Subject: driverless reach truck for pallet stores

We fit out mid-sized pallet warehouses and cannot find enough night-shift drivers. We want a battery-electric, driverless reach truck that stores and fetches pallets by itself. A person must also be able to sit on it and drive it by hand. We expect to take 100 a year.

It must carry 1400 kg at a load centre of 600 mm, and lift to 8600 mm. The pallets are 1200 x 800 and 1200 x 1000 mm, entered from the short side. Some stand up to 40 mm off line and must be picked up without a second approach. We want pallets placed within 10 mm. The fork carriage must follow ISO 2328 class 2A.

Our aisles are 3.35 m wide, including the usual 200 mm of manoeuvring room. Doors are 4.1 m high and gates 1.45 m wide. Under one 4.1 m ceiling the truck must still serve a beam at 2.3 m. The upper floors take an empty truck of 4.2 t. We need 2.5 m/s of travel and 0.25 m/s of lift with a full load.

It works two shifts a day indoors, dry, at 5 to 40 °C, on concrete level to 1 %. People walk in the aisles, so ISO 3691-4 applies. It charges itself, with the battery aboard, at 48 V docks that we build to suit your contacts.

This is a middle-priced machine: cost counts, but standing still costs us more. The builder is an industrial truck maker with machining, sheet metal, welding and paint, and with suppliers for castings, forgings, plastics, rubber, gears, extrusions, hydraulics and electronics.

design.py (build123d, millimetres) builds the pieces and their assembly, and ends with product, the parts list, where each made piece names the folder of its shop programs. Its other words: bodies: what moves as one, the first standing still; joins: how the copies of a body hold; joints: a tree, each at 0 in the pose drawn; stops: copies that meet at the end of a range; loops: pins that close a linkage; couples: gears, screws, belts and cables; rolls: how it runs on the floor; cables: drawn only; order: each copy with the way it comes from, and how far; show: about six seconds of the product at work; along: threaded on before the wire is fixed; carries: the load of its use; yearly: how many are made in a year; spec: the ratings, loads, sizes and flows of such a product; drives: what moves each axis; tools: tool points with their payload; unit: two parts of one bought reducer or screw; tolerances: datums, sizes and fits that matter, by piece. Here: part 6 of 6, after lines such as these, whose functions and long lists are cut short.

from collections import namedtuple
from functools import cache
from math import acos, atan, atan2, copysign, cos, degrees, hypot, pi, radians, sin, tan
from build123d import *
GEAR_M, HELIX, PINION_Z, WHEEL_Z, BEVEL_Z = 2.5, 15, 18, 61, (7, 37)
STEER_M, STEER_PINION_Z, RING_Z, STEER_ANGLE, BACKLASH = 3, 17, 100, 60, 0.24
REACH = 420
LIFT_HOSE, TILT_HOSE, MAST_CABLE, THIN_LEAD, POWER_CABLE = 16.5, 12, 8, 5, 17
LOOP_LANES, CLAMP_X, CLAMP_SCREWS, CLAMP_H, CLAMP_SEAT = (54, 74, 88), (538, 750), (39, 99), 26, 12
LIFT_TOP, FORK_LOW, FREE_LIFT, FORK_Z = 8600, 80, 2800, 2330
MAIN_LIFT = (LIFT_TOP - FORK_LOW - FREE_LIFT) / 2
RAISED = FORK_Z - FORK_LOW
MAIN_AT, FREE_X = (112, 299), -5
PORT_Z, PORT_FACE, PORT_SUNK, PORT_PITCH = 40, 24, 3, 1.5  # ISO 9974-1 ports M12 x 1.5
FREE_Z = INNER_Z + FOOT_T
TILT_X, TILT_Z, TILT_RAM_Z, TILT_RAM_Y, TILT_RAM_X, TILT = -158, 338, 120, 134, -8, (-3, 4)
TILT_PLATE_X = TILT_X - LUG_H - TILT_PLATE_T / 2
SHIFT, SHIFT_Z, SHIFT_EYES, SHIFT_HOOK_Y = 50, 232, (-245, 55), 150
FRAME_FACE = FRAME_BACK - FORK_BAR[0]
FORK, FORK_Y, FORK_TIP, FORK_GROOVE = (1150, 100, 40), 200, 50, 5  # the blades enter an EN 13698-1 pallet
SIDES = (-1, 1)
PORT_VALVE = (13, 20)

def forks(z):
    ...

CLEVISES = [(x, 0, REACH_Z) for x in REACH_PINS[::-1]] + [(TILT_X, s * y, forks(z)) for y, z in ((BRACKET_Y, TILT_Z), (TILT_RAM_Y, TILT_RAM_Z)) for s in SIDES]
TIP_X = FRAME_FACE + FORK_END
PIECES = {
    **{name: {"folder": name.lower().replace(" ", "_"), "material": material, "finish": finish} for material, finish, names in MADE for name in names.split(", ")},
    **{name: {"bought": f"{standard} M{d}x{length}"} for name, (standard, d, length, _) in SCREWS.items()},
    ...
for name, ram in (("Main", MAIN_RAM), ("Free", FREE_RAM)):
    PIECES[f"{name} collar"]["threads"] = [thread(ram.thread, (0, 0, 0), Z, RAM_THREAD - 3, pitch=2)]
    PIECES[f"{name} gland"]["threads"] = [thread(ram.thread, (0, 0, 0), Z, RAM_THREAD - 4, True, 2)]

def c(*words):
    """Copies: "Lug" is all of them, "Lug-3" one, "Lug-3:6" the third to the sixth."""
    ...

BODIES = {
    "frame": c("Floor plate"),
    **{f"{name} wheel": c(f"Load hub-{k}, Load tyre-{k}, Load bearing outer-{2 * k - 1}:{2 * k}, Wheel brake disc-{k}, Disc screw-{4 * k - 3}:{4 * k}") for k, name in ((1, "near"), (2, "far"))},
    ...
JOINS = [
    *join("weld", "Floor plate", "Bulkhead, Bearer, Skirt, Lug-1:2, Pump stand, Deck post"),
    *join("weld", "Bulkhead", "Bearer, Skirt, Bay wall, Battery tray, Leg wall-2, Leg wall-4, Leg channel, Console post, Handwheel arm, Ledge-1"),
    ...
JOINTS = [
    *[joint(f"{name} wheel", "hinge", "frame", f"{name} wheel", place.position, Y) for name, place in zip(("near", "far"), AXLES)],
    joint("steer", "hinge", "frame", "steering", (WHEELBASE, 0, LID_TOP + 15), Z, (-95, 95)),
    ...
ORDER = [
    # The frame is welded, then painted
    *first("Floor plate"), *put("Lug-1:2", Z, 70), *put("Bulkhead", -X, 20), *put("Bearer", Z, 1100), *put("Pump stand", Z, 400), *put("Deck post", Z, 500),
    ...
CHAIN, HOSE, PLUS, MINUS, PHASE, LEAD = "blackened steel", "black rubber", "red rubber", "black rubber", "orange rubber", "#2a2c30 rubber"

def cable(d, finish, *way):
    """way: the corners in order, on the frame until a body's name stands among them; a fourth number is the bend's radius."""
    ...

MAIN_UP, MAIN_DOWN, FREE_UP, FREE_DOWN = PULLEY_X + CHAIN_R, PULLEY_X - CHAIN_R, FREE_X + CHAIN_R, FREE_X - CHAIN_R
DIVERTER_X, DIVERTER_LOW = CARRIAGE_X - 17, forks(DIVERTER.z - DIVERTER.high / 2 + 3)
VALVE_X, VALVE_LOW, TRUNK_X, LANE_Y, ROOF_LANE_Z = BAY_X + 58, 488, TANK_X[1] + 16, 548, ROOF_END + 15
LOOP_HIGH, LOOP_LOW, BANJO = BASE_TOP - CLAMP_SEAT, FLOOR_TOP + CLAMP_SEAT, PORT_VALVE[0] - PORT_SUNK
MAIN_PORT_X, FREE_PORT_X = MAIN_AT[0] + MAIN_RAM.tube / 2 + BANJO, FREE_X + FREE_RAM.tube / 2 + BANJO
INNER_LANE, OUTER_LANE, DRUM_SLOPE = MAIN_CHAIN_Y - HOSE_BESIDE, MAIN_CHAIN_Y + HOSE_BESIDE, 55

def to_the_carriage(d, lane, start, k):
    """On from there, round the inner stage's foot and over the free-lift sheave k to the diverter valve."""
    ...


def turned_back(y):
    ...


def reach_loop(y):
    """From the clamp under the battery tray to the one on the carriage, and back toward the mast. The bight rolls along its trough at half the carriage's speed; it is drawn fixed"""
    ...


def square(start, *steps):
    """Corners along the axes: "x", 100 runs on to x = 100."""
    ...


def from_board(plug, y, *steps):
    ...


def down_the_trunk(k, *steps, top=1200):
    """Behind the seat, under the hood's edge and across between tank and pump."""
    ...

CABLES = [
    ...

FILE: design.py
    # Up the mast to the junction box, the shift cylinder's sensor and the camera
    cable(MAST_CABLE, LEAD, *from_board("mast", LANE_Y, "z", 1380), *down_the_trunk(3, "y", 130), *square((1150, LOOP_LANES[1], 480), "x", 1088, "z", LOOP_HIGH), *reach_loop(LOOP_LANES[1]),
          *square((MAIN_UP, turned_back(LOOP_LANES[1]), LOOP_LOW), "z", 300), *to_the_carriage(MAST_CABLE, INNER_LANE, 520, 2)),
    cable(5, LEAD, "fork carriage", *square((DIVERTER_X, 0, DIVERTER_LOW), "z", forks(300)), "forks", *square((DIVERTER_X, 0, forks(18)), "x", FRAME_FACE + 21)),
    cable(4, LEAD, "fork carriage", *square((DIVERTER_X, -24, DIVERTER_LOW), "z", forks(330)), "tilt frame", *square((DIVERTER_X, -24, forks(SHIFT_Z)), "y", -100, "x", TILT_PLATE_X + 30)),
    # The leads to the fork tips are steel-armoured, and potted in the blades' grooves
    *[cable(4, "steel", "fork carriage", *square((DIVERTER_X, s * 12, DIVERTER_LOW), "z", forks(300)), "forks",
            *square((DIVERTER_X, s * 12, forks(-9)), "x", FRAME_FACE + 20, "y", s * (FORK_Y - (FORK[1] - FORK_GROOVE) / 2), "x", TIP_X)) for s in SIDES],
]

product = {
    "name": "Driverless reach truck",
    "yearly": 100,
    "pieces": PIECES,
    "bodies": BODIES,
    "joins": JOINS,
    "joints": JOINTS,
    "stops": [{"joint": name, "at": at, "between": c(between)} for name, at, between in (
        ("reach", 0, "Reach rod, Reach barrel"), ("reach", -REACH, "Reach rod, Reach barrel"),
        ("main lift", 0, "Main piston-1, Main base-1"), ("main lift", MAIN_LIFT, "Main piston-1, Main gland-1"),
        ("free plunger", -RAISED / 2, "Free piston, Free base"), ("free plunger", (FREE_LIFT - RAISED) / 2, "Free piston, Free gland"),
        ("sideshift", -SHIFT, "Shift rod, Shift barrel"), ("sideshift", SHIFT, "Shift rod, Shift barrel"))],

    "loops": [{"between": [f"tilt rod {k + 1}", "tilt frame"], "at": [TILT_X, s * TILT_RAM_Y, forks(TILT_RAM_Z)], "axis": [0, 1, 0]} for k, s in enumerate(SIDES)]
             + [{"between": ["reach rod", "outer mast"], "at": list(CLEVISES[1]), "axis": [0, 1, 0]}],
    "couples": [
        {"follows": "layshaft", "drive": "travel", "ratio": BEVEL_Z[1] / BEVEL_Z[0], "between": c("Bevel pinion, Crown wheel"), "unit": True},
        {"follows": "rotor", "drive": "layshaft", "ratio": -WHEEL_Z / PINION_Z, "between": c("Motor pinion, Lay gear")},
        {"follows": "steering pinion", "drive": "steer", "ratio": -RING_Z / STEER_PINION_Z, "between": c("Steering pinion, Ring gear")},
        {"follows": "inner lift", "drive": "main lift", "ratio": 1, "cable": True},
        {"follows": "free plunger", "drive": "free lift", "ratio": 0.5, "cable": True},
    ],
    "rolls": {"along": [1, 0, 0], "wheels": [["near wheel", "Load tyre-1"], ["far wheel", "Load tyre-2"], ["travel", "Drive tyre-1"]], "driven_by": "travel"},
    # Cylinders are rated at 145 bar and peak at the relief, 175 bar. Their "brake" is a lock valve; main lift and tilt each name one of their two cylinders and give the force of both
    "drives": [
        {"joint": "travel", "by": c("Traction stator, Traction rotor"), "rated": 380, "peak": 950, "speed": 1000, "brake": True, "with": "steer"},
        {"joint": "steer", "by": c("Steering motor, Steering output"), "rated": 510, "peak": 1020, "speed": 58, "brake": True},
        {"joint": "reach", "by": c("Reach barrel, Reach rod"), "rated": 18000, "peak": 22000, "speed": 130, "brake": True},
        {"joint": "main lift", "by": c("Main barrel-1, Main plunger-1"), "rated": 46000, "peak": 55500, "speed": 165, "brake": True},
        {"joint": "free lift", "by": c("Free barrel, Free plunger"), "rated": 24000, "peak": 29000, "speed": 330, "brake": True},
        {"joint": "tilt", "by": c("Tilt barrel-1, Tilt rod-1"), "rated": 12400, "peak": 14900, "speed": 2, "brake": True},
        {"joint": "sideshift", "by": c("Shift barrel, Shift rod"), "rated": 21300, "peak": 25700, "speed": 50, "brake": True},
    ],
    # The full load goes to 4500; from there the controller, which knows pressure and height, lowers the limit to 1000 kg at the top.
    "tools": [{"on": "Fork-1", "at": [FRAME_FACE - FORK[2] - 600, 0, FORK_Z], "payload_kg": 1400}],
    "carries": [{"on": c("Fork"), "newtons": 13730}],
    # The mast's dowel holes are reamed through cheek and rail once the two weldments are bolted together
    "tolerances": {"together": [["Mast cheek", "Outer rail"]]},
    "cables": CABLES,
    "order": ORDER,
    "show": [
        {"move": {"free lift": 60, "tilt": 3}, "seconds": 0.4},
        {"move": {"reach": -REACH}, "seconds": 0.6},
        {"move": {"free lift": -1900, "travel": 300}, "seconds": 1},
        {"move": {"steer": 90}, "seconds": 0.4},
        {"move": {"steer": 0}, "seconds": 0.4},
        {"move": {"free lift": FREE_LIFT - RAISED, "travel": 0}, "seconds": 1},
        {"move": {"main lift": 1500}, "seconds": 0.9},
        {"move": {"reach": 0, "tilt": 0, "sideshift": SHIFT}, "seconds": 0.7},
        {"move": {"main lift": 0, "sideshift": 0}, "seconds": 0.8},
        {"move": {"free lift": 0}, "seconds": 0.4},
    ],
    "spec": {"grams": 3700000, "volts": 48, "loads": [{"in": copy, "bar": 175} for copy in c("Main barrel-1, Free barrel")],
             "flows": [{"of": "oil", "bar": 175, "in": [FREE_PORT_X, PORT_VALVE[1] - 3, FREE_Z + PORT_Z], "out": [FREE_X, 0, FREE_Z + 200], "bore": 6}]},
}
